**Card-reading drawing robot for preschool children**

**Who and why**
- For children from three years, drawing at a table with little help.
- The child shows it a picture card. An egg-shaped figure draws the picture in felt marker and talks through each step, so the child can copy it.
- It should look as if the figure itself is drawing.

**Drawing**
- Picture area at least 100 × 50 mm, or 70 × 70 mm, on loose paper on the table.
- Between strokes the tip clears the paper by at least 3 mm anywhere in that area.
- Lines that should meet do so within 1 mm.
- Takes washable markers with 10 to 11 mm barrels, 92 mm long, up to 10 g, with a 7.8 mm nose that ends at a shoulder 19 mm from the tip. The child changes them.

**Size and power**
- Body no more than 125 mm across and 150 mm tall.
- No more than 550 g with its marker.
- Two hours of use on a charge, from any USB-C supply at 5 V.

**Rough use**
- Indoors. It stands steady while it draws.
- Withstands 100 N down on the head, 50 N on the main control and 50 N pushed in on the charging socket.
- Children will grab, push and lift whatever moves. It must survive that, and go back together without tools.
- Survives falls from a 0.75 m table.
- Meets EN 71 and EN 62115. No small part may come off.

**Volume and maker**
- 50,000 a year.
- The maker is a toy company that moulds its own plastics and fills its own circuit boards.
- Its presses take parts up to 150 mm long.
- Final assembly is by hand, with screwdrivers and simple nests.

The designer's answer:

**1. What the brief asks of the moving parts**

The field is wider than it is deep and lies in front of a body of 125 mm at most. The pen end hangs far out, so each gram there costs lift torque, sag and stability. A child will pull on it, so I want no wires and no motors outside the body.

**2. Two arms that share one pen**

- A sliding frame inside the body fails on width. A 100 mm stroke plus a 22 mm pen holder is 122 mm, which leaves 1.5 mm a side for its ends.
- A single jointed arm can have a motor at its elbow. Its 30 g at 90 mm adds 0.030 × 9.81 × 90 = 26 N mm to the lift, and its leads cross a joint that children pull.
- A five-bar linkage keeps both motors inside, and looks like a figure holding a pen in both hands. I choose it.

The shoulders stand 44 mm apart, the upper arms measure 90 mm from pivot to pivot and the forearms 115 mm. Each root swings 50° to either side of straight out. A 120 × 60 mm field fits from 85 to 145 mm before the shoulder line. Its far corners ask 47.5° of one root. At its near edge the 22 mm hub clears the body by 73 − 11 − 55 = 7 mm. An 80 × 80 mm field starts at the same edge. The longest moulding is the left forearm, 134.5 mm overall, which suits the presses.

**3. Shoulders: cheap motors, relieved of side load**

Each shoulder has a 24 mm geared stepper. It gives 29 N mm at rest, falling evenly to nothing at 120°/s: 19 N mm at the drawing speed of 40°/s and 14.5 at 60°/s with the pen up. I estimate the need at 9 N mm, still to be tested. These torques are for 0.2 A a phase, which a shoulder gets only to home. It draws with 0.13 A, and in proportion that leaves 14.5 × 0.65 = 9.4 N mm at 60°/s. This is too near the need: the pen-up speed must come down unless the motor's curve at 0.13 A shows more. A half-step is 5.625/64 = 0.088°, or 0.14 mm at the elbow.

The motors hang under a cradle. Each root runs in a 9 mm journal in the cradle and an 8 mm one in a bridge above, so once the play is taken up, a hard side push on the arm goes into the mouldings, and the motor shaft is left with the torque. The roots are the thinnest links, 4.4 mm, so they are glass-filled PBT. Four crush ribs grip the shaft's flats. There are no encoders: an arm homes against the end of its slot.

**4. Lifting the pen from inside**

A lifter at the pen would add weight and wires at the worst place. Instead the whole cradle tilts on two 3 mm steel pins through the shoulder line. A third stepper turns an acetal swash plate of 20° slope under a follower 38 mm ahead of the pins.

- The cam can tilt the cradle by 7°.
- I allow 60 N mm of weight at full reach: 60/38 = 1.6 N on the follower. With 0.1 friction the cam needs 1.6 × tan 26° × 7 = 5.5 N mm, and the motor gives 8.5 at 85°/s.
- The plastic linkage sags by an estimated 4 to 6 mm. A stored cam offset of up to 3° takes that up. The 4° left lift the tip by 85 × tan 4° = 6 mm at the near edge, the worst place.
- A post under the deck stops an arm lifted by hand at 7.5°.

**5. Arms that let go**

A screwed arm would pass the twist of a fall into the gears. Each upper arm instead plugs on to its root through a short 20° taper, held by two 6 × 3 mm magnets with a steel pole between them. The pull is an estimated 6 N. The head's two flats lie 4.7 and 5.6 mm from the axis, so a collar seats one way up only. Left and right pairs have opposite poles outward, so a linkage offered back to front is repelled.

Loose magnets are the gravest hazard here. The root is moulded round its magnet and pole, and the arm's magnet is shut in by the cemented collar.

**6. Elbows and pen holder**

The elbows are 6 mm plain pivots with washer-head screws, under cemented plugs. One forearm runs above its upper arm and the other below, so they meet the pen at two levels. The left one ends in a hub with the pen sleeve, and the right one in a ring that turns on the sleeve. A 1 N spring holds the ring on a 16.8 mm land: 1 × 8.4 = 8.4 N mm against rocking.

The sleeve's bore is 11.3 mm at the marker's shoulder. The child unscrews the cap to change the marker, and a spring in the cap presses it down.

A plain cap, 19.4 × 43 mm, would come close to fitting the small-parts gauge. So the cap ends in a 36 mm brim, which can't enter the gauge's 31.7 mm whichever way it is turned. The brim sits at the top, where the dome draws back: at the near edge, with the cradle fully up, it clears the dome by 3 mm. Its 1.5 g add 0.0015 × 9.81 × 145 = 2 N mm to the lift, within the 60 allowed. An end coil merely sprung on could be pulled off, so the spring's last turn is wound in round a 3 mm stud in the cap's roof, and the stud is staked to a 5 mm head over it.

**7. A shell that opens at arm level**

The shell splits into tub, waist band and dome. The seam lies at 58.7 mm, so the arm slots are open at the top of the tub and the finished mechanism drops in with its roots in place. The band's deck then roofs the slots. Four screws from below clamp all three shells. A 60 mm rubber pad covers the base plate's screws.

At full reach the linkage tips the robot about the pad's front edge with less than the 60 N mm allowed at the tilt pins, since that edge lies 42 mm nearer the pen. Some 400 g of body hold it with 0.4 × 9.81 × 30 = 118 N mm.

**8. Seeing, speaking and being pressed**

A card slot would need another opening and coded cards. A fixed-focus VGA camera, 116 mm up behind a black visor, reads a card held in front. The pen then waits at a near corner of the field, so that its cap's brim stays out of the picture. A 28 mm speaker faces a rear grille.

The main button moves 0.25 mm before its four legs land on the board, so most of a slap bypasses the switch.

**9. Power and wiring**

One 18650 cell lies across the base under a moulded arch: 3.7 V × 2 Ah = 7.4 Wh. At an estimated 2 W average that is 3.7 h before losses. Charging at 0.5 A takes at least four hours.

The supply lead and the three motor leads rise through one deck window and plug in from above. Their sockets have 3, 4, 5 and 6 ways, so these four can't be swapped among themselves. The button lead also has four ways, and only its place and direction tell its socket from the left motor's. That mix-up stays open: the button lead needs another number of ways before release. No wire crosses the arm couplings.

**Making**
- Injection moulding, ABS: shells, base plate, chassis, cradle, bridge, collars, arms, forearms, sleeve, bezel, bracket, buttons and plugs. Walls are 2.4 mm in the shells, with draft on ribs and posts. Upper arms and forearms are cored from below.
- Other mouldings: PC visor and light pipe, acrylic lens window, acetal cam, PP pen cap. Two slides shape the cap's neck under the brim. Its thread is only 0.35 mm deep, so once they open it strips off its core.
- Insert moulding: PBT roots round magnet and pole.
- Cold heading: the steel poles, as plain round shapes.
- Die cutting: rubber pad, cell cushion and speaker seal, all flat.
- Coiling: three stainless springs.
- Own board line: main, button and charging boards.
- Bought: motors, cell, camera, speaker, switches, connectors, resistors, magnets, pins, marker and 34 screws.

**Assembly and service**
1. Stake the visor into the dome; add buttons, button board and camera.
2. Screw the main board to the band.
3. Screw the shoulder motors to the cradle, press on the roots and fit the bridge.
4. Put lift motor, cam and spring in the chassis, and pin the cradle in.
5. Stake the pen spring into the cap. Build the linkage upside down in a nest; add marker and cap.
6. Fit light pipe and charging board in the tub, then lower in the mechanism.
7. Set on the band, plug the tub's leads, stand the speaker in, plug the other leads, add the dome and drive four screws.
8. Fit cell, base plate and pad. Let the linkage on to the roots.

The linkage is replaced whole. The cell is changed only in a workshop, because the pad seals the base plate's screws.

**Check against the brief**
- Picture area: met, 120 × 60 or 80 × 80 mm for the 100 × 50 or 70 × 70 asked. Nothing holds the paper, so whether a loose sheet stays put is to be tested.
- Pen clearance of 3 mm: to be tested; 6 mm worked at the near edge, if the sag is as estimated.
- Lines within 1 mm: to be tested. I expect about 0.45 mm of play at the tip, and gear backlash must be stepped out at each reversal. This is the weakest point of plain moulded pivots.
- Markers: sizes met, 11.3 mm bore for the barrel, 8.1 mm for the nose and a seat 19 mm above the tip; whether a three-year-old manages the screw cap is to be tested.
- Body size: met, 110 mm across of 125 allowed, and 131.8 mm over the button of 150.
- Mass: 460 g estimated; to be weighed.
- Two hours: to be tested; 3.7 h worked before losses.
- USB-C at 5 V: to be tested with several supplies, since some switch on only when the board identifies itself. For that the charging board carries two 5.1 kΩ resistors, one from each CC contact of the socket to ground.
- Steady stance: to be tested; 118 against less than 60 N mm on estimated masses.
- 100 N on the head: to be tested. The front dome posts stand 25 mm ahead of the axis and the rear ones 38 mm behind it, so the front ones carry 30 N each on 12 mm², 2.5 MPa; the crown is not worked out. A flat load lands first on the main button, 1.3 mm proud: 100/14.4 = 6.9 MPa in its legs and 25 N on each board screw. The button board's bending must be worked out for that.
- 50 N on the button: to be tested with the dome. The legs see 50/14.4 = 3.5 MPa and each board screw 12.5 N.
- 50 N on the socket: to be tested. Two posts with ribs behind them share the push, 25 N each; the solder joints are unproven.
- Grabbing, and refitting without tools: the couplings provide for it; the release force is to be tested. At an estimated 2 N on the elbow, up to 2 × 90 = 180 N mm reaches a shoulder's gears first; their strength must be had from the motor's maker.
- Falls, EN 71 and EN 62115: to be tested, the captive magnets first.
- No small part off: to be tested. The pen cap comes off with each marker change, and a child could choke on a small cap or on its spring. So the cap's 36 mm brim is 4.3 mm too wide for the small-parts gauge, and the spring is staked into the cap; the pull that the stake bears is unproven.
- Card reading: to be tested with real cards and room light.
- Parts within 150 mm: met, 134.5 mm.
- Assembly with screwdrivers and nests: open. Visor and pen spring also need a staking tool; the maker must be asked whether it has one, or both need clips instead.



design.py (build123d, millimetres) builds the pieces and their assembly, and ends with product, the parts list, where each made piece names the folder of its shop programs. Its other words: bodies: what moves as one, the first standing still; joins: how the copies of a body hold; joints: a tree, each at 0 in the pose drawn; after: joints that move first; flexible: thin and springy; stops: copies that meet at the end of a range; loops: pins that close a linkage; followers: pushed along until they touch; springs: their two ends; cables: drawn only; order: each copy with the way it comes from, and how far; show: about six seconds of the product at work; yearly: how many are made in a year; spec: the ratings, loads, sizes and flows of such a product; lead: screwed in along its way; drives: what moves each axis; tools: tool points with their payload. Part 1 of 2:

FILE: design.py
"""Card-reading drawing robot: an egg-shaped body with a five-bar arm on a tilting cradle."""

import functools
import math

from build123d import *


# Moulding
WALL = 2.4  # shells
PLATE = 2  # deck, chassis and cradle
RIB = 1.4
RIM_H = 3  # stiffening rims
DRAFT = 0.7
PLAY = 0.2  # on the diameter of moulded pivots
GRIP, LIGHT_GRIP = 0.08, 0.04  # interference of pressed seats
CRUSH_PLAY = 0.1  # a side, between the crush ribs of a socket

# Thread-forming screws: diameter, head diameter, head height, pilot hole, clearance hole, boss
SMALL = dict(d=2.2, head=4.2, high=1.8, pilot=1.75, clear=2.5, boss=4.6)
LARGE = dict(d=2.6, head=4.9, high=2.1, pilot=2.05, clear=2.9, boss=5.4)
ELBOW_SCREW_L, WASHER_HEAD_D, WASHER_HEAD_T = 6, 9, 0.6

# Body; profiles are the poles (radius, height) of Bezier curves
BODY_R = 55
TUB_Z = 4
SEAM_Z = 58.7
SEAM_GAP = 0.5
BAND_TOP = 77
DOME_R = 52.5
CROWN_Z = 130.5
TUB_PROFILE = ((36, TUB_Z), (42, 7), (52.5, 4), (54.6, 30), (BODY_R, SEAM_Z))
DOME_PROFILE = ((DOME_R, BAND_TOP), (50.5, 112), (35, CROWN_Z), (0, CROWN_Z))
LIP_R, LIP_H, LIP_PLAY = 53.7, 2.8, 0.15
SLOT_Z = 49.5
SLOT_FALL = 7  # behind the shoulders the slots' floors fall, as the roots do with the pen up
DECK_Z = 67.5  # the deck's underside is the roof of the arm slots
DECK_TOP = DECK_Z + PLATE
HEEL_X, HEEL_R, HEEL_Z, HEEL_ROUND = 39.6, 10, 4.4, 6.5
HEEL_Y = 9
WELL_R, WELL_FRONT = 43, -35  # radius and bearing of the front screw wells
WELL_REAR = 62
WELL_D, WELL_TOP, SPACER_D, NEST_H = 4.6, 60.5, 5, 0.8  # a screw in each well clamps tub, band and dome
BASE_R, BASE_Z, BASE_TOP = 35.5, 1, 3.5
HATCH_R, BASE_SCREW_R, BASE_SEAT_Z, BASE_BOSS_H = 31, 24.5, 5, 9.7
PAD_R, PAD_T = 30, 1.5
SKIRT_Z = 73.5  # the dome's lower edge
LEAD_WAY_Y, LEAD_WAY = 32, (30, 8)  # the deck's window

# Visor: its rim from top to bottom, and the point toward which its edge leans
VISOR_RIM = ((0, -19.6, 128), (15.5, -19.2, 126.3), (26.5, -18.6, 122.3), (34.3, -18.4, 116.6), (39.8, -19.8, 108.8),
             (41.4, -24.5, 101), (38.6, -32.3, 93.1), (30.2, -41.6, 87.2), (16, -49.3, 83.9), (0, -52, 83.1))
VISOR_APEX = (0, -23, 81)
VISOR_SUNK, VISOR_BORDER = 0.4, 1
VISOR_SEAT, LEDGE_BACK, LEDGE_W = 2.2, 3.8, 5  # depths under the dome's skin, and the ledge's width
STUDS = ((14, -22, 120), (26.5, -21.5, 113))  # stake studs: x, y and the height of their seat
STUD_D, STAKE_D, STAKE_H = 2, 3.4, 0.8
HOOK_X, HOOK_Y, HOOK_Z = 14, -43.6, 85
LENS_Z, LENS_W, LENS_H = 116.3, 14, 8.8
CAMERA_Y, CAMERA_W, CAMERA_L, BARREL_D, BARREL_L, WINDOW_T = -29.5, 8.5, 7.8, 7, 3, 1
CAMERA_POSTS = ((-11, -13), (11, -13))
CAMERA_SEAT_Z = LENS_Z - CAMERA_W / 2

# Buttons
MAIN_BUTTON_D, MAIN_BUTTON_TOP = 20.4, 131.8
SIDE_BUTTON_D, SIDE_BUTTON_X, SIDE_BUTTON_PROUD = 8.5, 21.5, 0.6
BUTTON_GAP, BUTTON_TRAVEL, BUTTON_FLANGE_Z = 0.35, 0.25, 3.2
BUTTON_FLOAT, BUTTON_LEG_W = 0.3, 2.4

# Rear: speaker and charging port
SPEAKER_Y, SPEAKER_Z, SPEAKER_TILT = 44, 94, 15.5  # it leans as the dome's wall does
SEAL_T, SEAL_GAP, SEAL_BORE = 2, 1.45, 22  # foam, squeezed between its rim and a flat in the wall
GRILLE_Z, GRILLE_HOLE, GRILLE_PITCH, GRILLE_RINGS = 95, 2.1, 3.4, 3
PORT_W, PORT_H, PORT_Y, PORT_WALL = 17, 7, 48, 1.1
USB_W, USB_H, USB_L, USB_FRONT = 8.94, 3.26, 6.8, 47.7  # USB Type-C receptacle
PIPE_X, PIPE_Z, PIPE_D = 7, 21.4, 1.8

# Linkage
SHOULDER_X, SHOULDER_Y = 22, 12
ARM_Z = 53.4
POSE = 15  # the roots point this far forward
SWING = 50  # to each side of straight out
UPPER_ARM, ARM_CRANK = 90, 31  # shoulder to elbow, and the elbow's bearing from the root
FOREARM = 115
ROOT_W, ROOT_T = 8, 4.4
ARM_W, ARM_T, BOW_R = 9, 5.8, 19.5
FOREARM_W, FOREARM_T = 10, 5.6
LINK_GAP, LINK_ROUND = 0.2, 0.8
LINK_WALL, ARM_WALL, END_PLAY = 1.8, 2.8, 0.1  # the bowed upper arms are twisted, and need the thicker wall
ELBOW_D = 17
PIVOT_D, PIVOT_LAND, ELBOW_POCKET, PLUG_D, PLUG_T = 6, 2.1, 12.4, 14, 1
COLLAR_X, COLLAR_D, COLLAR_STEP, COLLAR_NOSE_D, COLLAR_L = 49, 18.5, 8, 15.6, 13
SPIGOT_D = 13.2  # the upper arm's end in the collar
SOCKET_L, COLLAR_WEB, NOSE_L, KEY_D = 7.2, 1, 1.2, 13
HEAD_D, HEAD_L, HEAD_TAPER, HEAD_BACK_D = 13.2, 3, 20, 8  # the root's head, at its face; so short and steep a taper lets go
UPPER_FLAT, LOWER_FLAT = 4.7, 5.6  # from the coupling's axis; unequal, so that a collar seats one way up only
MAGNET_D, MAGNET_T, KEEPER_D, KEEPER_T, KEEPER_SUNK = 6, 3, 7.5, 1, 1
POLE_D, POLE_TIP_D = 4.2, 3.2  # a cone, which clears the collar's web as the coupling tips open
ROOT_HUB_D, JOURNAL_D, TOP_JOURNAL_D = 11.5, 9, 8

# Pen holder
HUB_D, HUB_Z = 22, 42
SLEEVE_D, SLEEVE_END_D, SLEEVE_Z = 14.2, 13.6, 17.5
CAP_D, CAP_END_D, CAP_TOP = 19.4, 15, 105.5
BRIM_D, BRIM_T = 36, 2  # too wide for the small-parts gauge, which is 31.7 across
CAP_STUD_D, CAP_STAKE_D, CAP_STAKE_H = 3, 5, 1  # the stud that holds the pen spring
HUB_BORE, HUB_ROOF, RING_D, NECK_W = 18.7, 2.2, 18.2, 6
FLANGE_D, THRUST_D, SPRING_BORE = 19.6, 16.8, 17.5
PEN_ANGLES = (10, 142)  # between the forearms
STEM_D, CAP_WALL = 15, 1.6
THREAD_L, THREAD_PITCH, THREAD_DEPTH, THREAD_CREST, THREAD_PLAY = 7.5, 1.5, 0.35, 0.3, 0.07  # shallow, so that the cap strips off its core
PEN_BORE, PEN_LIP = 11.3, 1.5  # for markers of 10 to 11 mm
MARKER_NOSE_D = 7.8
MARKER_D, MARKER_TOP, MARKER_PLUG_D = 11, 90, 7.6
PIVOT_SPRING = dict(wire=0.8, outer=17.2, coils=4, free=15)  # 1 N holds the pen pivot flat against 8 N mm, three times the tip's drag

# Geared stepper 24BYJ48
MOTOR_D, MOTOR_H, MOTOR_OFFSET = 24, 19, 6.5
EAR_PITCH, EAR_W, EAR_T, EAR_HOLE = 31, 6, 0.8, 3.2
MOTOR_BOSS, MOTOR_BOSS_H = 9, 1.5
SHAFT_D, SHAFT_L, SHAFT_FLATS, FLATS_L = 5, 10, 3, 6
SHAFT_FLOAT = 0.7  # room in a socket for the scatter of the shaft's length and of its flats
COVER_W, COVER_OUT = 12, 15
MOTOR_TORQUE, MOTOR_FREE_SPEED = 0.029, 120  # N m at rest with 0.2 A a phase; it falls evenly to nothing at these degrees a second
SHOULDER_SPEED, DRAW_SPEED, CAM_SPEED, RAMP = 60, 40, 85, 0.15  # degrees a second, and the seconds in which a shoulder gets there
MOTOR_TURN = 30  # the shoulder motors' leads point this far inward

# Pen lift
CRADLE_Z, CRADLE_HALF, EAR_POST_H = 45, 38.5, 5.8
PIN_D, PIN_L, PIN_X = 3, 16, 31  # the tub's wall keeps the pins in
BRIDGE_POSTS, BRIDGE_Z, BRIDGE_T = ((0, -12), (0, 12)), 10.8, 2.4  # from the tilt axis
CHASSIS_Z = 28
CHASSIS_SCREWS = ((-42.5, -3), (42.5, -3), (-18, -39), (18, -39))
LIFT_WINDOW = (15, 5.5)  # the lift motor's plug passes through it
CAM_Y, CAM_R, CAM_TRACK, CAM_H, CAM_SLOPE = -33, 9.5, 7, 12.8, 20
CAM_PHASE = 30  # past its lowest point with the cradle level
TILT_STOP, STOP_D = 7.5, 3  # a post under the deck stops an arm that is lifted by hand
CAM_LUG_R, CAM_LUG_W, FOLLOWER_D = 13, 3, 3.6
BALANCE_Y = -19.5
BALANCE_SPRING = dict(wire=0.3, outer=5, coils=12, free=20)
PEN_SPRING = dict(wire=0.55, outer=9, coils=7, free=23)

# Cell: built in, and changed only in a workshop
CELL_D, CELL_L, CELL_Z = 18.5, 68, 14.75  # 18650 with its protection board
CELL_LEAD_X, CELL_LEAD_Z = 10, 9.5
CUSHION_D, CUSHION_T = 17, 3  # squeezed by a third between base plate and cell

# Boards: the underside's height, the right half of the outline, screws and sockets
BOARD_T = 1.6
MAIN_Y, MAIN_Z = -6, 78
MAIN_OUTLINE = ((32, -28), (32, 34.5))
MAIN_SCREWS = ((-27, -23), (27, -23), (-27, 12), (27, 12))
# Ways and place of the sockets for the tub's leads; no two are alike, so that they can't be swapped
TUB_SOCKETS = {"left": (4, (-21.5, 30.5)), "supply": (3, (-9, 30.5)), "lift": (6, (5, 30.5)), "right": (5, (21.5, 30.5))}
KEYS_SOCKET, SPEAKER_SOCKET, FLEX_SOCKET = (-27.5, -6), (27.5, 1), (0, -22.2)
KEYS_Z = 116.4
KEYS_OUTLINE = ((22, -10), (28, -5.5), (28, 6), (20, 13))
KEYS_SCREWS = ((-15, -6.5), (15, -6.5), (-15, 6.5), (15, 6.5))
KEYS_LEAD_SOCKET = (0, 8.5)
SWITCHES = ((-SIDE_BUTTON_X, 0), (0, 0), (SIDE_BUTTON_X, 0))
CHARGE_Z = 17.3
CHARGE_OUTLINE = ((8, 17), (15, 24), (15, 42.5), (5.5, 46.5))
CHARGE_SCREWS = ((-11, 38), (11, 38))
CELL_SOCKET, OUTLET_SOCKET = (0, 21), (-3.5, 34.6)  # the first hangs under the board and faces the hatch
PH_PITCH, PH_DEPTH, PH_H, PH_SHIFT, PH_FLOOR, PH_PLUGGED, PH_HOLE = 2, 4.5, 6, 0.55, 1.2, 8, 0.75  # JST PH
FLEX_SOCKET_H, FLEX_W = 5.1, 9
USB_LEGS = ((-4.32, -3), (4.32, -3), (-4.32, 0.8), (4.32, 0.8))
CC_RESISTORS = ((-2, 38.6), (2, 38.6))  # behind the USB socket

# Tactile switch 6 x 6 x 7.3
SWITCH_W, SWITCH_H, SWITCH_BODY_H, SWITCH_BUTTON, SWITCH_RIM, SWITCH_SQUARE = 6, 7.3, 3.5, 3.5, 4.3, 2.4
SWITCH_PX, SWITCH_PY, SWITCH_LEG, SWITCH_PIN, SWITCH_HOLE = 6.5, 4.5, 0.7, 3.5, 1.1

# Loudspeaker 28 x 5
SPEAKER_D, SPEAKER_H, SPEAKER_RIM, SPEAKER_GASKET, SPEAKER_SHEET = 28, 5, 2, 0.6, 0.5
SPEAKER_TRAY, SPEAKER_FLOOR, SPEAKER_CUP, SPEAKER_VENT = 2.6, 22, 13.5, 2.2

ON = (Align.CENTER, Align.CENTER, Align.MIN)
UNDER = (Align.CENTER, Align.CENTER, Align.MAX)
CUT = Mode.SUBTRACT
UP, DOWN, FRONT, BACK, LEFT, RIGHT = (0, 0, 1), (0, 0, -1), (0, -1, 0), (0, 1, 0), (-1, 0, 0), (1, 0, 0)


def polar(radius, angle, about=(0, 0)):
    return about[0] + radius * math.cos(math.radians(angle)), about[1] + radius * math.sin(math.radians(angle))


def both_sides(places):
    return [(side * x, *rest) for x, *rest in places for side in (-1, 1)]


def symmetric(half):
    """A closed outline from its right half, which runs from front to back."""
    return [*half, *[(-x, y) for x, y in reversed(half)]]


def on_main_board(at):
    """A place on the main board, in the body's plan."""
    return at[0], at[1] + MAIN_Y


def lean(height, angle=DRAFT):
    return abs(height) * math.tan(math.radians(angle))


def stem_r(z):
    """The radius of the pen sleeve's drafted stem at a height."""
    return STEM_D / 2 + lean(HUB_TOP - z)


# Places that follow from the sizes
WELLS = both_sides([polar(WELL_R, WELL_FRONT), polar(WELL_R, WELL_REAR)])
BASE_SCREWS = [polar(BASE_SCREW_R, 45 + 90 * k) for k in range(4)]
GRILLE = [(0, 0), *[polar(GRILLE_PITCH * ring, 60 * k / ring) for ring in range(1, GRILLE_RINGS + 1) for k in range(6 * ring)]]
PORT_Z = CHARGE_Z + BOARD_T + USB_H / 2
SWITCH_Z = KEYS_Z + BOARD_T
BUTTON_Z = SWITCH_Z + SWITCH_RIM + 0.1
BUTTON_FOOT = SWITCH_Z + BUTTON_TRAVEL - BUTTON_Z  # a button's legs land on the board as its switch closes
SPEAKER_FACE = Plane((0, SPEAKER_Y, SPEAKER_Z), x_dir=(-1, 0, 0), z_dir=(0, *polar(1, SPEAKER_TILT)))
ELBOW_X, ELBOW_Y = polar(UPPER_ARM, -POSE - ARM_CRANK, (SHOULDER_X, SHOULDER_Y))
FOREARM_ANGLE = math.degrees(math.acos(ELBOW_X / FOREARM))
PEN_Y = ELBOW_Y - FOREARM * math.sin(math.radians(FOREARM_ANGLE))
LEFT_FOREARM_Z = ARM_Z + ARM_T / 2 + LINK_GAP + FOREARM_T / 2
RIGHT_FOREARM_Z = ARM_Z - ARM_T / 2 - LINK_GAP - FOREARM_T / 2
HUB_TOP = LEFT_FOREARM_Z + FOREARM_T / 2 + 0.1
RING_FOOT, RING_TOP = RIGHT_FOREARM_Z - FOREARM_T / 2, RIGHT_FOREARM_Z + FOREARM_T / 2
FLANGE_TOP = RING_FOOT - LINK_GAP
PIVOT_L = LINK_GAP + PIVOT_LAND
COUPLING_X = COLLAR_X + SOCKET_L
NOSE_X = COUPLING_X + COLLAR_WEB
SPIGOT_X = NOSE_X + NOSE_L
KEEPER_X = COUPLING_X - KEEPER_SUNK - KEEPER_T
EAR_X = CRADLE_HALF + 2
CAN_CENTRE = polar(MOTOR_OFFSET, 90 + MOTOR_TURN, (SHOULDER_X, 0))  # on the cradle
CRADLE_EARS = both_sides([polar(side * EAR_PITCH / 2, MOTOR_TURN, CAN_CENTRE) for side in (-1, 1)])
LIFT_EARS = both_sides([(EAR_PITCH / 2, CAM_Y + MOTOR_OFFSET)])
LIFT_LEAD_Y = CAM_Y + MOTOR_OFFSET + COVER_OUT - 1.5
FLEX_Y = CAMERA_Y + CAMERA_L - 0.7
CAM_TURN = CAM_PHASE - 90  # bearing of the cam's high side
FOLLOWER_Y = CAM_Y + CAM_TRACK
FOLLOWER_Z = (CHASSIS_Z + CAM_H - lean(CAM_TRACK, CAM_SLOPE) * math.cos(math.radians(CAM_PHASE))
              + FOLLOWER_D / 2 / math.cos(math.radians(CAM_SLOPE)))  # centre of its round tip
BALANCE_FITTED = CRADLE_Z - CHASSIS_Z - PLATE
PEN_SPRING_FITTED = CAP_TOP - CAP_WALL - MARKER_TOP
PIVOT_SPRING_FITTED = HUB_TOP - HUB_ROOF - RING_TOP
KEEPER_PROFILE = ((0, 0), (KEEPER_D / 2 - 0.2, 0), (KEEPER_D / 2, 0.2), (KEEPER_D / 2, KEEPER_T - 0.2), (KEEPER_D / 2 - 0.2, KEEPER_T), (POLE_D / 2 + 0.15, KEEPER_T),
                  (POLE_D / 2, KEEPER_T + 0.15), (POLE_D / 2, COUPLING_X - KEEPER_X), (POLE_TIP_D / 2, NOSE_X - KEEPER_X), (0, NOSE_X - KEEPER_X))
STOP_Z = CRADLE_Z + lean(SHOULDER_Y - FOLLOWER_Y, TILT_STOP) + PLATE / math.cos(math.radians(TILT_STOP))


# Features that many mouldings share

def posts(places, root, tip, d, mode=Mode.ADD, draft=DRAFT):
    """Round posts or cored holes from height root to height tip, d across at the tip."""
    radii = (d / 2 + lean(tip - root, draft), d / 2)
    with Locations(*[(x, y, (root + tip) / 2) for x, y in places]):
        Cone(*(radii if tip > root else radii[::-1]), abs(tip - root), mode=mode)


def holes(places, start, end, d):
    """Holes on straight core pins."""
    with Locations(*[(x, y, (start + end) / 2) for x, y in places]):
        Cylinder(d / 2, abs(end - start), mode=CUT)


def pilots(places, mouth, floor, screw):
    """Drafted pilot holes for thread-forming screws, with a lead-in."""
    posts(places, mouth, floor, screw["pilot"] - 2 * lean(abs(floor - mouth) - screw["d"]), CUT)
    posts(places, mouth, mouth + math.copysign(0.4, floor - mouth), screw["pilot"], CUT, draft=40)


def rib(at, root, tip, length, thick=RIB, angle=0, mode=Mode.ADD):
    """A drafted rib from height root to height tip; length and thick hold at the tip."""
    spread = 2 * lean(tip - root)
    with BuildSketch(Plane((*at, root), x_dir=(*polar(1, angle), 0), z_dir=(0, 0, tip - root))) as foot:
        Rectangle(length + spread, thick + spread)
    extrude(foot.sketch, amount=abs(tip - root), taper=DRAFT, mode=mode)


def rimmed_plate(half, z):
    """A flat plate with a stiffening rim all round."""
    with BuildSketch(Plane.XY.offset(z)) as outline:
        Polygon(*symmetric(half), align=None)
        fillet(outline.vertices(), 2.5)
    extrude(outline.sketch, amount=PLATE + RIM_H, taper=DRAFT)
    with BuildSketch(Plane.XY.offset(z + PLATE)) as pocket:
        Polygon(*symmetric(half), align=None)
        offset(amount=-RIB, kind=Kind.INTERSECTION)
        fillet(pocket.vertices(), 1.2)
    extrude(pocket.sketch, amount=RIM_H, mode=CUT)


def turned(outline, axis=Axis.Z, plane=Plane.XZ, mode=Mode.ADD):
    """Revolves an outline of corners (radius, height); a third number rounds that corner."""
    with BuildSketch(plane) as section:
        Polygon(*[corner[:2] for corner in outline], align=None)
        for r, z, round_off in (corner for corner in outline if len(corner) == 3):
            fillet(section.vertices().sort_by_distance((r, z, 0))[0], round_off)
    revolve(section.sketch, axis, mode=mode)


def crush_ribs(crests, start, end):
    """Sharp ribs up a socket's walls; a crest is its place and the bearing that it points to. They flatten, so that the hub round them is hardly stressed."""
    deep = CRUSH_PLAY + GRIP
    with BuildSketch(Plane.XY.offset(start)) as ribs:
        with Locations(*[Location(at, bearing) for at, bearing in crests]):
            Polygon((0, 0), (-deep, deep), (-deep, -deep), align=None)
    extrude(ribs.sketch, amount=end - start)


def shaft_socket(face, mouth):
    """The seat for a motor shaft whose motor's face lies at height face. Ribs on the two flats carry the torque; neither the shaft's shoulder nor its tip bears."""
    step, floor = face + SHAFT_L - FLATS_L + SHAFT_FLOAT, face + SHAFT_L + SHAFT_FLOAT
    posts([(0, 0)], mouth, step, SHAFT_D + 0.1, CUT)
    posts([(0, 0)], mouth, mouth + 0.4, SHAFT_D + 0.1, CUT, draft=40)
    with BuildSketch(Plane.XY.offset(step)) as flats:
        Circle((SHAFT_D + 0.04) / 2)
        Rectangle(2 * SHAFT_D, SHAFT_FLATS + 2 * CRUSH_PLAY, mode=Mode.INTERSECT)
    extrude(flats.sketch, amount=floor - step, mode=CUT)
    crush_ribs([((x, side * (SHAFT_FLATS - GRIP) / 2), -90 * side) for x in (-1.4, 1.4) for side in (-1, 1)], step, floor)


# The skin

def contour(profile, inset, steps=20):
    """Points of a profile, moved inset toward the inside."""
    curve = Edge.make_bezier(*profile)
    spots = [(curve @ (k / steps), curve % (k / steps)) for k in range(steps + 1)]
    return [(p.X - inset * t.Y, p.Y + inset * t.X) for p, t in spots]


@functools.cache
def dome_body(inset=0):
    """The solid dome, less a skin of thickness inset; it runs on below its foot."""
    points = contour(DOME_PROFILE, inset)
    (foot_r, foot_z), top = points[0], (0, CROWN_Z - inset)
    low = (foot_r + 0.3, DECK_TOP) if inset else (foot_r - 0.1, SKIRT_Z)
    with BuildPart() as body:
        with BuildSketch(Plane.XZ):
            with BuildLine():
                Spline(*points[:-1], top, tangents=[Vector(DOME_PROFILE[1]) - Vector(DOME_PROFILE[0]), (-1, 0)])
                Polyline(top, (0, low[1]), low, (foot_r, foot_z))
            make_face()
        revolve(axis=Axis.Z)
    return body.part.rotate(Axis.Z, 135)


@functools.cache
def visor_cone(forward=0, up=0):
    """The cone in which the visor's edge lies, moved forward and up; it opens upward, so that the dome draws."""
    apex, axis = Vector(VISOR_APEX), Vector(0, -1, 1).normalized()
    rim = [*VISOR_RIM, *[(-x, y, z) for x, y, z in VISOR_RIM[-2:0:-1]]]
    rays = [(Vector(p) - apex) / (Vector(p) - apex).dot(axis) for p in rim]
    ends = [Wire([Edge.make_spline([apex + Vector(0, -forward, up) + ray * depth for ray in rays], periodic=True)]) for depth in (5, 48)]
    return Solid.make_loft(ends, ruled=True)


@functools.cache
def tub_body(inset=0):
    """The solid tub with its two heels, less a skin of thickness inset."""
    points = contour(TUB_PROFILE, inset)
    top = SEAM_Z + LIP_H
    rim = [(points[-1][0] + 0.07, top + 1), (0, top + 1)] if inset else [(LIP_R, SEAM_Z), (LIP_R - 0.1, top), (0, top)]
    with BuildPart() as heel:
        turned([(0, HEEL_Z + inset), (HEEL_R - inset - 0.2, HEEL_Z + inset, HEEL_ROUND - inset), (HEEL_R - inset + 0.6, 28), (0, 28)])
    with BuildPart() as body:
        with BuildSketch(Plane.XZ):
            with BuildLine():
                Spline(*points)
                Polyline(points[-1], *rim, (0, points[0][1]), points[0])
            make_face()
        revolve(axis=Axis.Z)
        add(heel.part.rotate(Axis.Z, 180).moved(Pos(HEEL_X, HEEL_Y)))
        add(heel.part.moved(Pos(-HEEL_X, HEEL_Y)))
    return body.part


@functools.cache
def arm_slots(floor, mouth):
    """What the two roots sweep, from the slot's floor (or roof) past the seam; the slots' ends are the homing stops."""
    half, near, far = ROOT_W / 2 + 0.3 + lean(mouth - floor), 20, 110
    apex = (SHOULDER_X - half / math.sin(math.radians(SWING)), SHOULDER_Y)
    fall = lean(far, SLOT_FALL) if floor < mouth else 0
    with BuildPart() as slots:
        with BuildSketch(Plane.XY.offset(mouth)):
            Polygon(polar(near, -SWING, apex), polar(far, -SWING, apex), polar(far, SWING, apex), polar(near, SWING, apex), align=None)
        extrude(amount=abs(floor - mouth) + fall, dir=(0, 0, floor - mouth), taper=DRAFT)
        if fall:
            with BuildSketch(Plane.YZ):
                Polygon((-far, 0), (SHOULDER_Y + far, 0), (SHOULDER_Y + far, floor - fall), (SHOULDER_Y, floor), (-far, floor), align=None)
            extrude(amount=2 * far, mode=CUT)
        fillet([slots.edges().sort_by_distance((*polar(2 * near, side * SWING, apex), floor))[0] for side in (-1, 1)], 1.2)
        mirror(about=Plane.YZ)
    return slots.part


def grille_pins():
    """The speaker holes, from just inside the dome's wall outward."""
    return [Solid.make_cylinder(GRILLE_HOLE / 2, 14, Plane((x, SPEAKER_Y - lean(1, SPEAKER_TILT) * (GRILLE_Z + rise - SPEAKER_Z), GRILLE_Z + rise), z_dir=BACK))
            for x, rise in GRILLE]


def port_openings():
    """The charging port's recess, with the holes for the USB-C socket and the light pipe."""
    with BuildPart() as port:
        with BuildSketch(Plane.XZ.offset(-PORT_Y)):
            with Locations((0, PORT_Z)):
                RectangleRounded(PORT_W, PORT_H, 1.5)
        extrude(amount=-8)
        with BuildSketch(Plane.XZ.offset(-PORT_Y)):
            with Locations((0, PORT_Z)):
                SlotOverall(USB_W + 0.4, USB_H + 0.4)
            with Locations((PIPE_X, PIPE_Z)):
                Circle(PIPE_D / 2 + 0.05)
        extrude(amount=PORT_WALL + 0.3)
    return port.part


def lens_opening():
    with BuildPart() as opening:
        with BuildSketch(Plane.XZ.offset(28)):
            with Locations((0, LENS_Z)):
                Ellipse(LENS_W / 2, LENS_H / 2)
        extrude(amount=20)
    return opening.part


def cell_bay(wall=0, foot=TUB_Z):
    """The cell's room, open below and arched above, with a wall round it.."""
    r = CELL_D / 2 + 0.25
    axis = CELL_Z + CELL_D / 2 - r
    with BuildPart() as bay:
        with BuildSketch(Plane.XY.offset(foot)):
            RectangleRounded(CELL_L + 0.8 + 2 * wall, 2 * (r + wall), 1.2 + wall)
        extrude(amount=CELL_Z + r + wall + 1 - foot, taper=DRAFT)
        with BuildSketch(Plane.YZ):
            with Locations((0, axis)):
                Circle(r + wall)
                Rectangle(2 * CELL_D, axis, align=(Align.CENTER, Align.MAX))
        extrude(amount=CELL_L, both=True, mode=Mode.INTERSECT)
    return bay.part


def cell_lead_notch():
    """The way for the cell's lead, from the bay toward the charging board.."""
    with BuildPart() as notch:
        rib((CELL_LEAD_X, CELL_D / 2 + 0.5), TUB_Z, CELL_LEAD_Z + 2, 7, 4)
    return notch.part


# Shells

def make_tub():
    with BuildPart() as room:
        add(tub_body(WALL))
        posts(WELLS, TUB_Z, WELL_TOP + NEST_H, WELL_D + 2 * RIB, CUT)
        for x, y in WELLS:  # ties to the wall
            bearing = math.degrees(math.atan2(y, x))
            rib(polar(WELL_R + 7, bearing), TUB_Z, SLOT_Z - 6, 10, 1, bearing, CUT)
        posts(CHASSIS_SCREWS, TUB_Z, CHASSIS_Z, LARGE["boss"], CUT)
        posts(CHARGE_SCREWS, TUB_Z, CHARGE_Z, SMALL["boss"], CUT)
        for x, y in CHARGE_SCREWS:  # ties that take the plug's push
            rib((x, y + 6), TUB_Z, CHARGE_Z - 3, 10, 1.2, 90, CUT)
        for side in (-1, 1):  # pedestals under the chassis's ears bear the cradle in a fall
            rib((side * EAR_X, SHOULDER_Y + 1), TUB_Z, CHASSIS_Z, 14, 1.1, 90, CUT)
            rib((side * (EAR_X + 7), SHOULDER_Y + 1), TUB_Z, CHASSIS_Z, 14, 1.1, 0, CUT)
        rib((0, PORT_Y - PORT_WALL + 3), TUB_Z, PORT_Z + PORT_H / 2 + RIB, PORT_W + 2 * RIB, 6 - 2 * lean(8), mode=CUT)
    with BuildPart() as tub:
        add(tub_body())
        add(room.part, mode=CUT)
        add(arm_slots(SLOT_Z, SEAM_Z + LIP_H + 1), mode=CUT)
        holes([(0, 0)], 0, 12, 2 * HATCH_R)
        add(cell_bay(RIB, BASE_SEAT_Z))  # its arch shields the cell from the motors
        add([cell_bay(), cell_lead_notch()], mode=CUT)
        for x, y in BASE_SCREWS:  # lugs for the base plate
            with Locations(Location((x, y, BASE_SEAT_Z), math.degrees(math.atan2(y, x)))):
                Box(HATCH_R - BASE_SCREW_R + 2, SMALL["boss"] + 1, PLATE, align=(Align.MIN, Align.CENTER, Align.MIN))
                Cylinder(SMALL["boss"] / 2 + 0.5, PLATE, align=ON)
        posts(BASE_SCREWS, BASE_SEAT_Z + PLATE, BASE_SEAT_Z + BASE_BOSS_H, SMALL["boss"])
        pilots(BASE_SCREWS, BASE_SEAT_Z, BASE_SEAT_Z + BASE_BOSS_H - 1, SMALL)
        posts(WELLS, 0, WELL_TOP - PLATE, WELL_D, CUT, draft=0.55)
        holes(WELLS, WELL_TOP - PLATE, WELL_TOP, SMALL["clear"])
        posts(WELLS, WELL_TOP + NEST_H, WELL_TOP, SPACER_D + PLAY, CUT, draft=15)  # nests for the band's spacers
        pilots(CHASSIS_SCREWS, CHASSIS_Z, CHASSIS_Z - 11, LARGE)
        pilots(CHARGE_SCREWS, CHARGE_Z, CHARGE_Z - 9.5, SMALL)
        add(port_openings(), mode=CUT)
    return tub.part


def make_base_plate():
    """It fits alike in all four positions of its screws."""
    floor = PAD_T + PLATE
    with BuildPart() as plate:
        turned([(0, PAD_T), (PAD_R + 0.2, PAD_T), (PAD_R + 0.3, BASE_Z), (PAD_R + 2, BASE_Z, 5), (BASE_R, BASE_TOP - 0.7), (BASE_R, BASE_TOP), (BASE_R - 1.2, BASE_TOP),
                (BASE_R - 1.3, TUB_Z), (HATCH_R - LIP_PLAY, TUB_Z), (HATCH_R - 0.3, BASE_SEAT_Z - 0.1), (HATCH_R - 1.7, BASE_SEAT_Z - 0.1),
                (HATCH_R - 1.8, floor), (0, floor)])
        posts(BASE_SCREWS, floor, BASE_SEAT_Z, SMALL["head"] + 3)
        holes(BASE_SCREWS, BASE_Z, floor, SMALL["head"] + 0.4)
        holes(BASE_SCREWS, floor, BASE_SEAT_Z, SMALL["clear"])
    return plate.part


def make_pad():
    """It is stuck on last, and seals the base plate's screws in."""
    with BuildPart() as pad:
        Cylinder(PAD_R, PAD_T, align=ON)
    return pad.part


def speaker_rest():
    """Two cheeks behind the speaker's rim and a foot under it."""
    r, rim_back = SPEAKER_D / 2 + 0.1, SPEAKER_GASKET + SPEAKER_SHEET
    with BuildPart() as rest:
        for side in (-1, 1):
            rib((side * (r - 0.3), SPEAKER_Y - 1.5), DECK_TOP, SPEAKER_Z + 5, 6, 2.8, 90)
        rib((0, SPEAKER_Y + 1), DECK_TOP, SPEAKER_Z - r + 2, 5.5, RIB, 90)
        split(bisect_by=SPEAKER_FACE.offset(-0.1), keep=Keep.BOTTOM)
        for radius, depth in ((r, rim_back), (r - 1.4, 2 * SPEAKER_H)):
            with BuildSketch(SPEAKER_FACE):
                Circle(radius)
                Polygon(*symmetric([(radius - 0.02, -0.7), (radius + lean(r, 1), r)]), align=None)
            extrude(amount=-depth, mode=CUT)
    return rest.part


def make_waist_band():
    foot, rebate, bore = SEAM_Z + SEAM_GAP, SEAM_Z + LIP_H + 0.3, DOME_R + 2 * LIP_PLAY
    board_screws = [on_main_board(at) for at in MAIN_SCREWS]
    with BuildPart() as band:
        turned([(0, DECK_Z), (BODY_R - WALL - 0.1, DECK_Z), (BODY_R - WALL, rebate), (LIP_R + LIP_PLAY - 0.1, rebate), (LIP_R + LIP_PLAY, foot), (BODY_R, foot),
                (BODY_R - lean(BAND_TOP - foot), BAND_TOP, 1.3), (bore, BAND_TOP), (bore - lean(BAND_TOP - DECK_TOP), DECK_TOP), (0, DECK_TOP)])
        add(arm_slots(DECK_Z, foot - 1), mode=CUT)
        posts(WELLS, DECK_Z, WELL_TOP, SPACER_D)
        posts(WELLS, DECK_TOP, DECK_TOP + 2 * NEST_H, SMALL["boss"] + 3.2)  # nests for the dome's posts
        posts(WELLS, DECK_TOP + 2 * NEST_H, DECK_TOP, SMALL["boss"] + PLAY, CUT, draft=15)
        holes(WELLS, WELL_TOP, DECK_TOP, SMALL["clear"])
        posts([(0, FOLLOWER_Y + STOP_D / 2)], DECK_Z, STOP_Z, STOP_D)
        posts(board_screws, DECK_TOP, MAIN_Z, SMALL["boss"])
        pilots(board_screws, MAIN_Z, DECK_TOP, SMALL)
        with BuildSketch(Plane.XY.offset(DECK_Z)):  # the tub's leads and their plugs come up behind the main board
            with Locations((0, LEAD_WAY_Y)):
                RectangleRounded(*LEAD_WAY, 2.5)
        extrude(amount=PLATE, mode=CUT)
        add(speaker_rest())
    return band.part


def dome_post(at, inset):
    """A post for a body screw, from the deck up to inset under the dome's skin.."""
    (r0, z0), (r1, z1) = sorted(sorted(contour(DOME_PROFILE, inset), key=lambda p: abs(p[0] - WELL_R))[:2])
    with BuildPart() as post:
        posts([(WELL_R, 0)], CROWN_Z, DECK_TOP, SMALL["boss"], draft=0.55)
        split(bisect_by=Plane((r0, 0, z0), z_dir=(z0 - z1, 0, r1 - r0)), keep=Keep.BOTTOM)
    return post.part.rotate(Axis.Z, math.degrees(math.atan2(at[1], at[0])))


def make_dome():
    studs = both_sides(STUDS)
    speaker_top = SPEAKER_FACE.from_local_coords((0, SPEAKER_D / 2, 0))
    with BuildPart() as room:
        add(dome_body(WALL))
        split(bisect_by=SPEAKER_FACE.offset(SEAL_GAP), keep=Keep.BOTTOM)  # the flat for the speaker's seal
        posts([(0, 0)], SKIRT_Z - 1, SKIRT_Z + 2.5, 2 * (DOME_R - WALL), draft=22)  # a lead-in over the seal
        add(visor_cone(-2, -2).cut(dome_body(LEDGE_BACK)), mode=CUT)  # the visor's ledge
        for x, y, seat in studs:
            posts([(x, y)], CROWN_Z, seat, STUD_D + 2.6, CUT)
        posts(KEYS_SCREWS, CROWN_Z, SWITCH_Z, SMALL["boss"], CUT)
        posts(CAMERA_POSTS, CROWN_Z, CAMERA_SEAT_Z, SMALL["boss"], CUT)
        rib((0, speaker_top.Y - 1), CROWN_Z, speaker_top.Z + 0.3, 6, 1, 90, CUT)  # keeps the speaker down
    with BuildPart() as dome:
        add(dome_body())
        add(visor_cone().cut(dome_body(VISOR_SEAT)), mode=CUT)
        fillet(dome.edges().filter_by(GeomType.BSPLINE).sort_by(SortBy.LENGTH)[-1], VISOR_BORDER)
        add(room.part, mode=CUT)
        add(visor_cone(LEDGE_W, 0.6 * LEDGE_W), mode=CUT)
        add([dome_post(at, (VISOR_SEAT + LEDGE_BACK) / 2 if at[1] < 0 else WALL / 2) for at in WELLS])
        for x, y, seat in studs:
            posts([(x, y)], CROWN_Z, seat, STUD_D + 0.15, CUT, draft=0.55)
        holes([SWITCHES[1]], BUTTON_Z, CROWN_Z + 1, MAIN_BUTTON_D + 2 * BUTTON_GAP)
        holes(SWITCHES[::2], SWITCH_Z, CROWN_Z, SIDE_BUTTON_D + 2 * BUTTON_GAP)
        pilots(WELLS, DECK_TOP, DECK_TOP + 9.5, SMALL)
        pilots(KEYS_SCREWS, SWITCH_Z, SWITCH_Z + 8.8, SMALL)
        pilots(CAMERA_POSTS, CAMERA_SEAT_Z, CAMERA_SEAT_Z + 9, SMALL)
        add(grille_pins(), mode=CUT)
    return dome.part


def make_visor(staked=True):
    """With staked=False, as moulded: the studs are straight, and longer by what makes their heads."""
    spare = STAKE_H * (STAKE_D / STUD_D) ** 2
    with BuildPart() as room:
        add(dome_body(VISOR_SEAT - 0.05))
        for x, y, seat in both_sides(STUDS):
            posts([(x, y)], CROWN_Z, seat, STUD_D, CUT, draft=0.55)
            with Locations((x, y, seat)):
                Cylinder((STAKE_D if staked else STUD_D) / 2, STAKE_H if staked else spare, align=UNDER, mode=CUT)
    with BuildPart() as hooks:  # they reach down behind the ledge
        for side in (-1, 1):
            rib((side * HOOK_X, HOOK_Y), HOOK_Z + 25, HOOK_Z, 3, 1.2, 90)
            rib((side * HOOK_X, HOOK_Y - 3), HOOK_Z + 25, HOOK_Z + 4.5, 6, 1.2, 90)
        add(dome_body(1), mode=Mode.INTERSECT)
    with BuildPart() as visor:
        add(dome_body(VISOR_SUNK))
        add(visor_cone(0.12, 0.12), mode=Mode.INTERSECT)
        add(room.part, mode=CUT)
        add(hooks.part)
        add(lens_opening(), mode=CUT)
    return visor.part


# Head fittings; the camera's pieces have their origin in the middle of the lens's front

def make_lens_bezel():
    with BuildPart() as bezel:
        for back, shrink in ((2, 0), (-13, lean(15))):
            with BuildSketch(Plane.XZ.offset(-back)):
                Ellipse(LENS_W / 2 + 0.8 - shrink, LENS_H / 2 + 1.1 - shrink)
        loft()
        add(dome_body(VISOR_SEAT + 0.1).moved(Pos(0, -CAMERA_Y, -LENS_Z)), mode=Mode.INTERSECT)
        with BuildSketch(Plane.XZ.offset(WINDOW_T + 0.9)):
            Ellipse(5, 3.8)
        with BuildSketch(Plane.XZ.offset(13)):
            Ellipse(LENS_W / 2 - 0.4, LENS_H / 2 - 0.1)
        loft(mode=CUT)
        turned([(0, 2), (0, -3), (BARREL_D / 2 - 0.6, -3), (BARREL_D / 2 - 0.6, -WINDOW_T), (BARREL_D / 2 + 0.05, -WINDOW_T), (BARREL_D / 2 + 0.05, 1.7),
                (BARREL_D / 2 + 0.35, 2)], Axis.Y, Plane.XY, CUT)
    return bezel.part


def make_lens_window():
    with BuildPart() as window:
        Cylinder(BARREL_D / 2, WINDOW_T, align=ON)
    return window.part


def make_camera():
    with BuildPart() as camera:
        turned([(0, 0.3), (1, 0.6), (1.3, 0.6), (2.2, 0), (BARREL_D / 2, 0, 0.3), (BARREL_D / 2, BARREL_L), (0, BARREL_L)], Axis.Y, Plane.XY)
        with BuildSketch(Plane.XZ.offset(-BARREL_L)):
            RectangleRounded(CAMERA_W, CAMERA_W, 0.5)
        extrude(amount=BARREL_L - CAMERA_L)
    return camera.part


def make_camera_bracket():
    seat, side = -CAMERA_W / 2, CAMERA_W / 2 + 0.15 + RIB / 2
    screws = [(x, y - CAMERA_Y) for x, y in CAMERA_POSTS]
    ear_x, ear_y = screws[1]
    with BuildPart() as bracket:
        with BuildSketch(Plane.XY.offset(seat - PLATE)) as outline:
            Polygon(*symmetric([(7, 2.6), (7, 9), (ear_x + 3, ear_y - 3), (ear_x + 3, ear_y + 3)]), align=None)
            fillet(outline.vertices(), 1)
        extrude(amount=PLATE)
        for x in (-side, side):
            rib((x, BARREL_L + 1.7), seat, seat + 5, 3, angle=90)
        rib((0, CAMERA_L + 0.1 + RIB / 2), seat, seat + 5, 2 * side)
        with Locations((0, FLEX_Y - CAMERA_Y, seat)):  # way for the flex
            Box(FLEX_W + 0.6, 1.4, PLATE, align=UNDER, mode=CUT)
        holes(screws, seat - PLATE, seat, SMALL["clear"])
    return bracket.part


def switch_socket():
    """Slides on the square head of a tactile switch until the button's legs meet the board; its ribs slip at about 20 N, before the switch is hurt."""
    wide, deep = SWITCH_SQUARE + 2 * CRUSH_PLAY, SWITCH_Z + SWITCH_H + BUTTON_FLOAT - BUTTON_Z
    Box(wide, wide, deep, align=ON, mode=CUT)
    crush_ribs([(polar((SWITCH_SQUARE - GRIP) / 2, bearing), bearing + 180) for bearing in range(0, 360, 90)], 0, deep)
    posts([(0, 0)], 0, BUTTON_FLOAT, SWITCH_BUTTON + 0.2, CUT, draft=15)


def make_main_button():
    r, top, flange, skin = MAIN_BUTTON_D / 2, MAIN_BUTTON_TOP - BUTTON_Z, BUTTON_FLANGE_Z, 1.5
    with BuildPart() as button:
        turned([(0, top), (r / 2, top, 40), (r - 0.1, top - 0.35, 0.7), (r, flange + 1.2), (r + 1, flange + 1.2), (r + 1, flange), (r - skin + 0.1, flange),
                (r - skin, top - skin - 0.3), (0, top - skin - 0.3)])
        rib((0, 0), top - skin, 0, 5.2, 5.2)
        for angle in (45, 135):
            rib((0, 0), top - skin, flange + 1.5, 2 * r - skin, 1, angle)
        for bearing in range(45, 360, 90):  # legs lead a slap into the board
            rib(polar(r - 0.3, bearing), flange, BUTTON_FOOT, skin, BUTTON_LEG_W, bearing)
        posts([(0, 0)], 0, top - skin - 0.3, 1.9, CUT)
        switch_socket()
    return button.part


def make_side_button():
    reach = SIDE_BUTTON_D / 2 + 1.2
    with BuildPart() as button:
        Cone(SIDE_BUTTON_D / 2, SIDE_BUTTON_D / 2 - lean(10), 10, align=ON)
        add(dome_body(-SIDE_BUTTON_PROUD).moved(Pos(-SIDE_BUTTON_X, 0, -BUTTON_Z)), mode=Mode.INTERSECT)
        fillet(button.edges().sort_by(Axis.Z)[-1], 0.5)
        Box(BUTTON_LEG_W, 2 * reach, 1.2, align=ON)  # two ears keep it behind the dome
        for side in (-1, 1):  # legs astride the switch
            rib((0, side * (reach - 1)), 0, BUTTON_FOOT, BUTTON_LEG_W - 0.3, 1.6)
        switch_socket()
    return button.part


def make_speaker_seal():
    with BuildPart() as seal:
        Cylinder(SPEAKER_D / 2, SEAL_T, align=ON)
        Hole(SEAL_BORE / 2)
    return seal.part


def make_light_pipe():
    with BuildPart() as pipe:
        turned([(0, -3.2), (1.3, -3.2), (1.4, 0), (PIPE_D / 2, 0), (PIPE_D / 2, PORT_WALL, 0.2), (0, PORT_WALL)])
    return pipe.part


# Cell

def make_cell():
    with BuildPart() as cell:
        Cylinder(CELL_D / 2, CELL_L, rotation=(0, 90, 0))
        fillet(cell.edges().filter_by(GeomType.CIRCLE), 0.8)
    return cell.part


def make_cell_cushion():
    with BuildPart() as cushion:
        Cylinder(CUSHION_D / 2, CUSHION_T, align=ON)
    return cushion.part


# Pen lift; cradle and bridge have their origin in the middle of the tilt axis

def make_chassis():
    top = CHASSIS_Z + PLATE
    with BuildPart() as chassis:
        rimmed_plate([(24, -44), (24, -9), (47.5, -9), (47.5, 3), (45.5, 21.5), (35, 21.5), (33, 3)], CHASSIS_Z)
        for side in (-1, 1):
            with BuildSketch(Plane.XY.offset(top)):
                with Locations((side * EAR_X, SHOULDER_Y)):
                    Rectangle(3.8, 13)
            with BuildSketch(Plane.XY.offset(CRADLE_Z + 3.5)):
                with Locations((side * EAR_X, SHOULDER_Y)):
                    Rectangle(3.4, 7)
            loft()
        fillet(chassis.edges().group_by(Axis.Z)[-1].filter_by(Axis.X), 3)
        with Locations((0, SHOULDER_Y, CRADLE_Z)):
            Cylinder((PIN_D + PLAY) / 2, 2 * BODY_R, rotation=(0, 90, 0), mode=CUT)
        posts(LIFT_EARS, top, CHASSIS_Z + 7, LARGE["boss"])
        pilots(LIFT_EARS, CHASSIS_Z, CHASSIS_Z + 6, LARGE)
        holes([(0, CAM_Y)], CHASSIS_Z, top, MOTOR_BOSS + PLAY)
        holes(CHASSIS_SCREWS, CHASSIS_Z, top, LARGE["clear"])
        with BuildSketch(Plane.XY.offset(CHASSIS_Z)):
            with Locations((0, LIFT_LEAD_Y)):
                RectangleRounded(*LIFT_WINDOW, 1)
        extrude(amount=PLATE, mode=CUT)
        posts([(0, BALANCE_Y)], top, top + 2, BALANCE_SPRING["outer"] - 1.2)
        posts([(1.5 - CAM_LUG_R, CAM_Y + CAM_LUG_W / 2 + 1.6)], top, CHASSIS_Z + CAM_H, 3)  # the cam homes against it
    return chassis.part


def make_cradle():
    shoulders = both_sides([(SHOULDER_X, 0)])
    under_root = ARM_Z - ROOT_T / 2 - END_PLAY - CRADLE_Z
    nose, tip = FOLLOWER_Y - SHOULDER_Y, FOLLOWER_Z - CRADLE_Z
    with BuildPart() as cradle:
        rimmed_plate([(6, nose - 4), (14, -11), (30, -9.5), (CRADLE_HALF - 1, -5), (CRADLE_HALF - 0.5, 19), (20, 19), (14, 17.5)], 0)
        with Locations(*both_sides([((PIN_X + 0.5 + CRADLE_HALF) / 2, 0)])):
            Cylinder(PIN_D, CRADLE_HALF - PIN_X - 0.5, rotation=(0, 90, 0))
        with Locations(*both_sides([(PIN_X + 1.5 + PIN_L / 2, 0)])):
            Cylinder((PIN_D - LIGHT_GRIP) / 2, PIN_L, rotation=(0, 90, 0), mode=CUT)
        posts(shoulders, PLATE, under_root, JOURNAL_D + 3.4)
        posts(shoulders, under_root, 0, JOURNAL_D + PLAY - 0.1, CUT)
        posts(shoulders, under_root, under_root - 0.3, JOURNAL_D + PLAY, CUT, draft=45)
        posts(CRADLE_EARS, PLATE, EAR_POST_H, LARGE["boss"])
        pilots(CRADLE_EARS, 0, EAR_POST_H, LARGE)
        posts(BRIDGE_POSTS, PLATE, BRIDGE_Z + 0.6, LARGE["boss"])
        pilots(BRIDGE_POSTS, BRIDGE_Z + 0.6, PLATE, LARGE)
        posts([(0, BALANCE_Y - SHOULDER_Y)], 0, -2, BALANCE_SPRING["outer"] - 1.2)
        with Locations((0, nose, tip)):
            Cylinder(FOLLOWER_D / 2, -tip, align=ON)
            Sphere(FOLLOWER_D / 2)
    return cradle.part


def make_bridge():
    shoulders = both_sides([(SHOULDER_X, 0)])
    top = BRIDGE_Z + BRIDGE_T
    with BuildPart() as bridge:
        with BuildSketch(Plane.XY.offset(BRIDGE_Z)) as outline:
            Polygon((0, -17.5), (SHOULDER_X + 16, 0), (0, 17.5), (-SHOULDER_X - 16, 0), align=None)
            fillet(outline.vertices(), 6.6)
        extrude(amount=BRIDGE_T, taper=DRAFT)
        posts(shoulders, top, top + 2.5, TOP_JOURNAL_D + 3.2)
        posts(shoulders, BRIDGE_Z, top + 2.5, TOP_JOURNAL_D + PLAY - 0.1, CUT)
        posts(shoulders, BRIDGE_Z, BRIDGE_Z + 0.3, TOP_JOURNAL_D + PLAY, CUT, draft=45)
        rib((0, 0), top, top + 2.5, 2 * SHOULDER_X - TOP_JOURNAL_D - 2)
        holes(BRIDGE_POSTS, BRIDGE_Z, BRIDGE_Z + 0.6, LARGE["boss"] + 0.15)
        holes(BRIDGE_POSTS, BRIDGE_Z, top, LARGE["clear"])
    return bridge.part


def cam_track():
    return Plane((0, 0, CAM_H), z_dir=(-math.tan(math.radians(CAM_SLOPE)), 0, 1))


def make_lift_cam():
    """A swash plate, pressed down to the motor's boss; the origin lies in the motor's face, the high side toward +x."""
    foot = MOTOR_BOSS_H + END_PLAY
    with BuildPart() as cam:
        Cone(CAM_R + lean(CAM_H), CAM_R - lean(CAM_H), 2 * CAM_H, align=ON)
        with Locations((0, -CAM_LUG_R)):
            Box(CAM_LUG_W, CAM_LUG_R / 2, 2 * CAM_H, align=(Align.CENTER, Align.MIN, Align.MIN))
        split(bisect_by=cam_track().offset(-PLATE), keep=Keep.TOP)
        posts([(0, 0)], CAM_H, foot, SHAFT_D + 3.4)
        split(bisect_by=cam_track(), keep=Keep.BOTTOM)
        shaft_socket(0, foot)
    return cam.part


def make_pin():
    with BuildPart() as pin:
        Cylinder(PIN_D / 2, PIN_L, align=ON)
        chamfer(pin.edges().filter_by(GeomType.CIRCLE), 0.3)
    return pin.part


def coil(spring, fitted):
    with BuildPart() as tube:
        Cylinder(spring["outer"] / 2, fitted, align=ON)
        Hole(spring["outer"] / 2 - spring["wire"])
    return tube.part


def make_balance_spring():
    return coil(BALANCE_SPRING, BALANCE_FITTED)


def make_pen_spring():
    """Its last turn is wound in, to lie round the cap's stud."""
    with BuildPart() as spring:
        add(coil(PEN_SPRING, PEN_SPRING_FITTED))
        with Locations((0, 0, PEN_SPRING_FITTED)):
            Cylinder(PEN_SPRING["outer"] / 2, PEN_SPRING["wire"], align=UNDER)
        holes([(0, 0)], 0, PEN_SPRING_FITTED, CAP_STUD_D + PLAY)
    return spring.part


def make_pivot_spring():
    return coil(PIVOT_SPRING, PIVOT_SPRING_FITTED)

# Links; each has its origin on its inner pivot, at half its thickness

def link_bar(outline, thick):
    """A link's solid bar, drafted both ways from its middle, with rounded corners and edges."""
    edges = outline.face().outer_wire().order_edges()
    kinks = [b @ 0 for a, b in zip(edges[-1:] + edges[:-1], edges) if (a % 1).get_angle(b % 0) > 1]
    with BuildPart() as bar:
        with BuildSketch() as plan:
            add(outline)
            fillet([plan.vertices().sort_by_distance(kink)[0] for kink in kinks], 1.2)
        extrude(amount=thick / 2, taper=DRAFT)
        fillet(bar.edges().group_by(Axis.Z)[-1], LINK_ROUND)
        mirror(about=Plane.XY)
    return bar.part


def core_out(pockets, thick, wall=LINK_WALL):
    """Pockets in a link's underside."""
    for face in pockets.faces():
        extrude(face.moved(Pos(0, 0, -thick / 2)), amount=thick - wall, dir=(0, 0, 1), taper=DRAFT, mode=CUT)


def elbow_post(at, thick):
    """The upper half of an elbow: a post that takes the screw."""
    roof, end = thick / 2 - LINK_WALL, -thick / 2 - PIVOT_L
    posts([at], -thick / 2, roof, ELBOW_D - 2 * LINK_WALL - 0.4, CUT)
    posts([at], roof, end, PIVOT_D - 0.1, draft=0.55)
    pilots([at], end, roof + 0.4, LARGE)


def elbow_eye(at, thick):
    """The lower half of an elbow: a journal, and a recess for the screw's head and the plug."""
    posts([at], thick / 2, thick / 2 + 3, PIVOT_D + 3)
    posts([at], thick / 2 + 3, thick / 2 - PIVOT_LAND, PIVOT_D + PLAY - 0.1, CUT, draft=0.55)
    posts([at], thick / 2 + 3, thick / 2 + 2.7, PIVOT_D + PLAY - 0.05, CUT, draft=45)
    posts([at], -thick / 2, thick / 2 - PIVOT_LAND, ELBOW_POCKET, CUT)
    holes([at], -thick / 2, PLUG_T - thick / 2, PLUG_D + 0.25)


def coupling_head(play=0):
    """The root's tapered head with its two flats, along x."""
    back, flare, neck = COUPLING_X - HEAD_L, lean(HEAD_L, HEAD_TAPER), COLLAR_X + 0.5
    r, upper, lower = (HEAD_D + play) / 2, UPPER_FLAT + play / 2, LOWER_FLAT + play / 2
    with BuildPart() as head:
        turned([(neck, 0), (COUPLING_X, 0), (COUPLING_X, r), (back, r + flare), (back - 0.6, r + flare), (neck, HEAD_BACK_D / 2)], Axis.X, Plane.XY)
        with BuildSketch(Plane.XZ):
            Polygon((COUPLING_X, upper), (back, upper + flare), (neck, upper + flare), (neck, -lower - flare), (back, -lower - flare), (COUPLING_X, -lower), align=None)
        extrude(amount=HEAD_D, both=True, mode=Mode.INTERSECT)
    return head.part


def root_insert():
    """Magnet and keeper, as they stand in the root's mould."""
    with BuildPart() as insert:
        with Locations(Plane.YZ.offset(KEEPER_X)):
            add(make_magnet_keeper())
            Cylinder(MAGNET_D / 2, MAGNET_T, align=UNDER)
    return insert.part


def arm_magnet_seat():
    """The pocket for a magnet that the collar's web shuts in."""
    return Solid.make_cylinder(MAGNET_D / 2 + 0.05, MAGNET_T, Plane.YZ.offset(NOSE_X))


def make_arm_root():
    """Solid and glass-filled, for it is the linkage's thinnest section; cradle and bridge set its height, not the shaft.
    It is moulded round magnet and keeper, so that neither can come out, and magnetised afterwards."""
    face = CRADLE_Z - ARM_Z
    foot, top = face + MOTOR_BOSS_H + 0.3, face + BRIDGE_Z + 5
    with BuildSketch() as outline:
        Circle(ROOT_HUB_D / 2)
        Rectangle(COLLAR_X + 3, ROOT_W, align=(Align.MIN, Align.CENTER))
    with BuildPart() as root:
        add(link_bar(outline.sketch, ROOT_T))
        add(coupling_head())
        posts([(0, 0)], -ROOT_T / 2, foot, JOURNAL_D - 0.05)
        posts([(0, 0)], ROOT_T / 2, top, TOP_JOURNAL_D - 0.1)
        posts([(0, 0)], top, face + SHAFT_L + SHAFT_FLOAT + RIB, TOP_JOURNAL_D - 3.4, CUT)
        shaft_socket(face, foot)
        add(root_insert(), mode=CUT)
    return root.part


def make_magnet():
    with BuildPart() as magnet:
        Cylinder(MAGNET_D / 2, MAGNET_T, align=ON)
        chamfer(magnet.edges().filter_by(GeomType.CIRCLE), 0.15)
    return magnet.part


def make_magnet_keeper():
    """Its flange lies under the root's face; its pole reaches through the collar's web to the arm's magnet."""
    with BuildPart() as keeper:
        turned(KEEPER_PROFILE)
    return keeper.part


def make_collar():
    r, nose, shoulder = COLLAR_D / 2, COLLAR_NOSE_D / 2, SPIGOT_X - COLLAR_X
    with BuildPart() as collar:
        turned([(0, 0), (r - 0.5, 0), (r, 0.6), (r - 0.1, COLLAR_STEP, 0.9), (nose + 0.07, COLLAR_STEP), (nose, COLLAR_L, 0.4), (SPIGOT_D / 2 + 0.1, COLLAR_L),
                (SPIGOT_D / 2 + 0.04, shoulder), (0, shoulder)])
        posts([(0, 0)], 0, SOCKET_L - HEAD_L, HEAD_D + 2 * lean(HEAD_L, HEAD_TAPER) + 0.5, CUT)
        add(coupling_head(0.04).moved(Rot(0, -90, 0) * Pos(-COLLAR_X, 0)), mode=CUT)
        with BuildSketch(Plane.XY.offset(shoulder)):  # the seat that clocks the upper arm
            Circle((KEY_D + 0.08) / 2)
            with Locations(((LOWER_FLAT - UPPER_FLAT) / 2, 0)):
                Rectangle(UPPER_FLAT + LOWER_FLAT + 0.08, 2 * KEY_D, mode=Mode.INTERSECT)
        extrude(amount=NOSE_L, dir=DOWN, taper=0.55, mode=CUT)
        holes([(0, 0)], SOCKET_L, shoulder, POLE_D + 0.5)
        chamfer(collar.faces().sort_by(Axis.Z)[0].inner_wires()[0].edges(), 0.3)
    return collar.part


def bow(side, width, start):
    """The upper arm's plan from x = start: straight, round a bend toward side, and straight to the elbow."""
    bend = COLLAR_X + COLLAR_L + 0.5
    centre, elbow = (bend, side * BOW_R), polar(UPPER_ARM, side * ARM_CRANK)
    turn = math.degrees(math.atan2(side * (elbow[1] - centre[1]), elbow[0] - bend) - math.acos(BOW_R / math.dist(centre, elbow)))
    with BuildSketch() as plan:
        with BuildLine():
            Line((start, 0), (bend, 0))
            arc = TangentArc((bend, 0), polar(BOW_R, side * turn, centre), tangent=(1, 0))
            Line(arc @ 1, elbow)
            offset(amount=width / 2)
        make_face()
    return plan.sketch


def upper_arm(side, elbow_half):
    elbow, end = polar(UPPER_ARM, side * ARM_CRANK), COLLAR_X + COLLAR_L
    with BuildSketch() as outline:
        add(bow(side, ARM_W, end))
        with Locations(elbow):
            Circle(ELBOW_D / 2)
    with BuildSketch() as pockets:
        add(bow(side, ARM_W - 2 * ARM_WALL, end))
        with Locations(elbow):
            Circle(ELBOW_D / 2, mode=CUT)
        Rectangle(2 * end + 1.4, ARM_W, mode=CUT)
        with Locations((UPPER_ARM - 10, side * BOW_R)):
            Rectangle(20, 1.2, mode=CUT)
    with BuildPart() as key:  # two flats clock it in the collar
        turned([(NOSE_X, 0), (SPIGOT_X, 0), (SPIGOT_X, KEY_D / 2), (NOSE_X + 0.4, KEY_D / 2), (NOSE_X, KEY_D / 2 - 0.4)], Axis.X, Plane.XY)
        with Locations((0, 0, -LOWER_FLAT)):
            Box(3 * SPIGOT_X, 2 * KEY_D, UPPER_FLAT + LOWER_FLAT, align=ON, mode=Mode.INTERSECT)
    with BuildPart() as arm:
        add(link_bar(outline.sketch, ARM_T))
        turned([(SPIGOT_X, 0), (end + 0.3, 0), (end + 0.3, 2.5), (end - 0.2, SPIGOT_D / 2), (SPIGOT_X, SPIGOT_D / 2)], Axis.X, Plane.XY)
        add(key.part)
        core_out(pockets.sketch, ARM_T, ARM_WALL)
        add(arm_magnet_seat(), mode=CUT)
        elbow_half(elbow, ARM_T)
    return arm.part


def make_left_upper_arm():
    return upper_arm(1, elbow_eye)


def make_right_upper_arm():
    return upper_arm(-1, elbow_post)
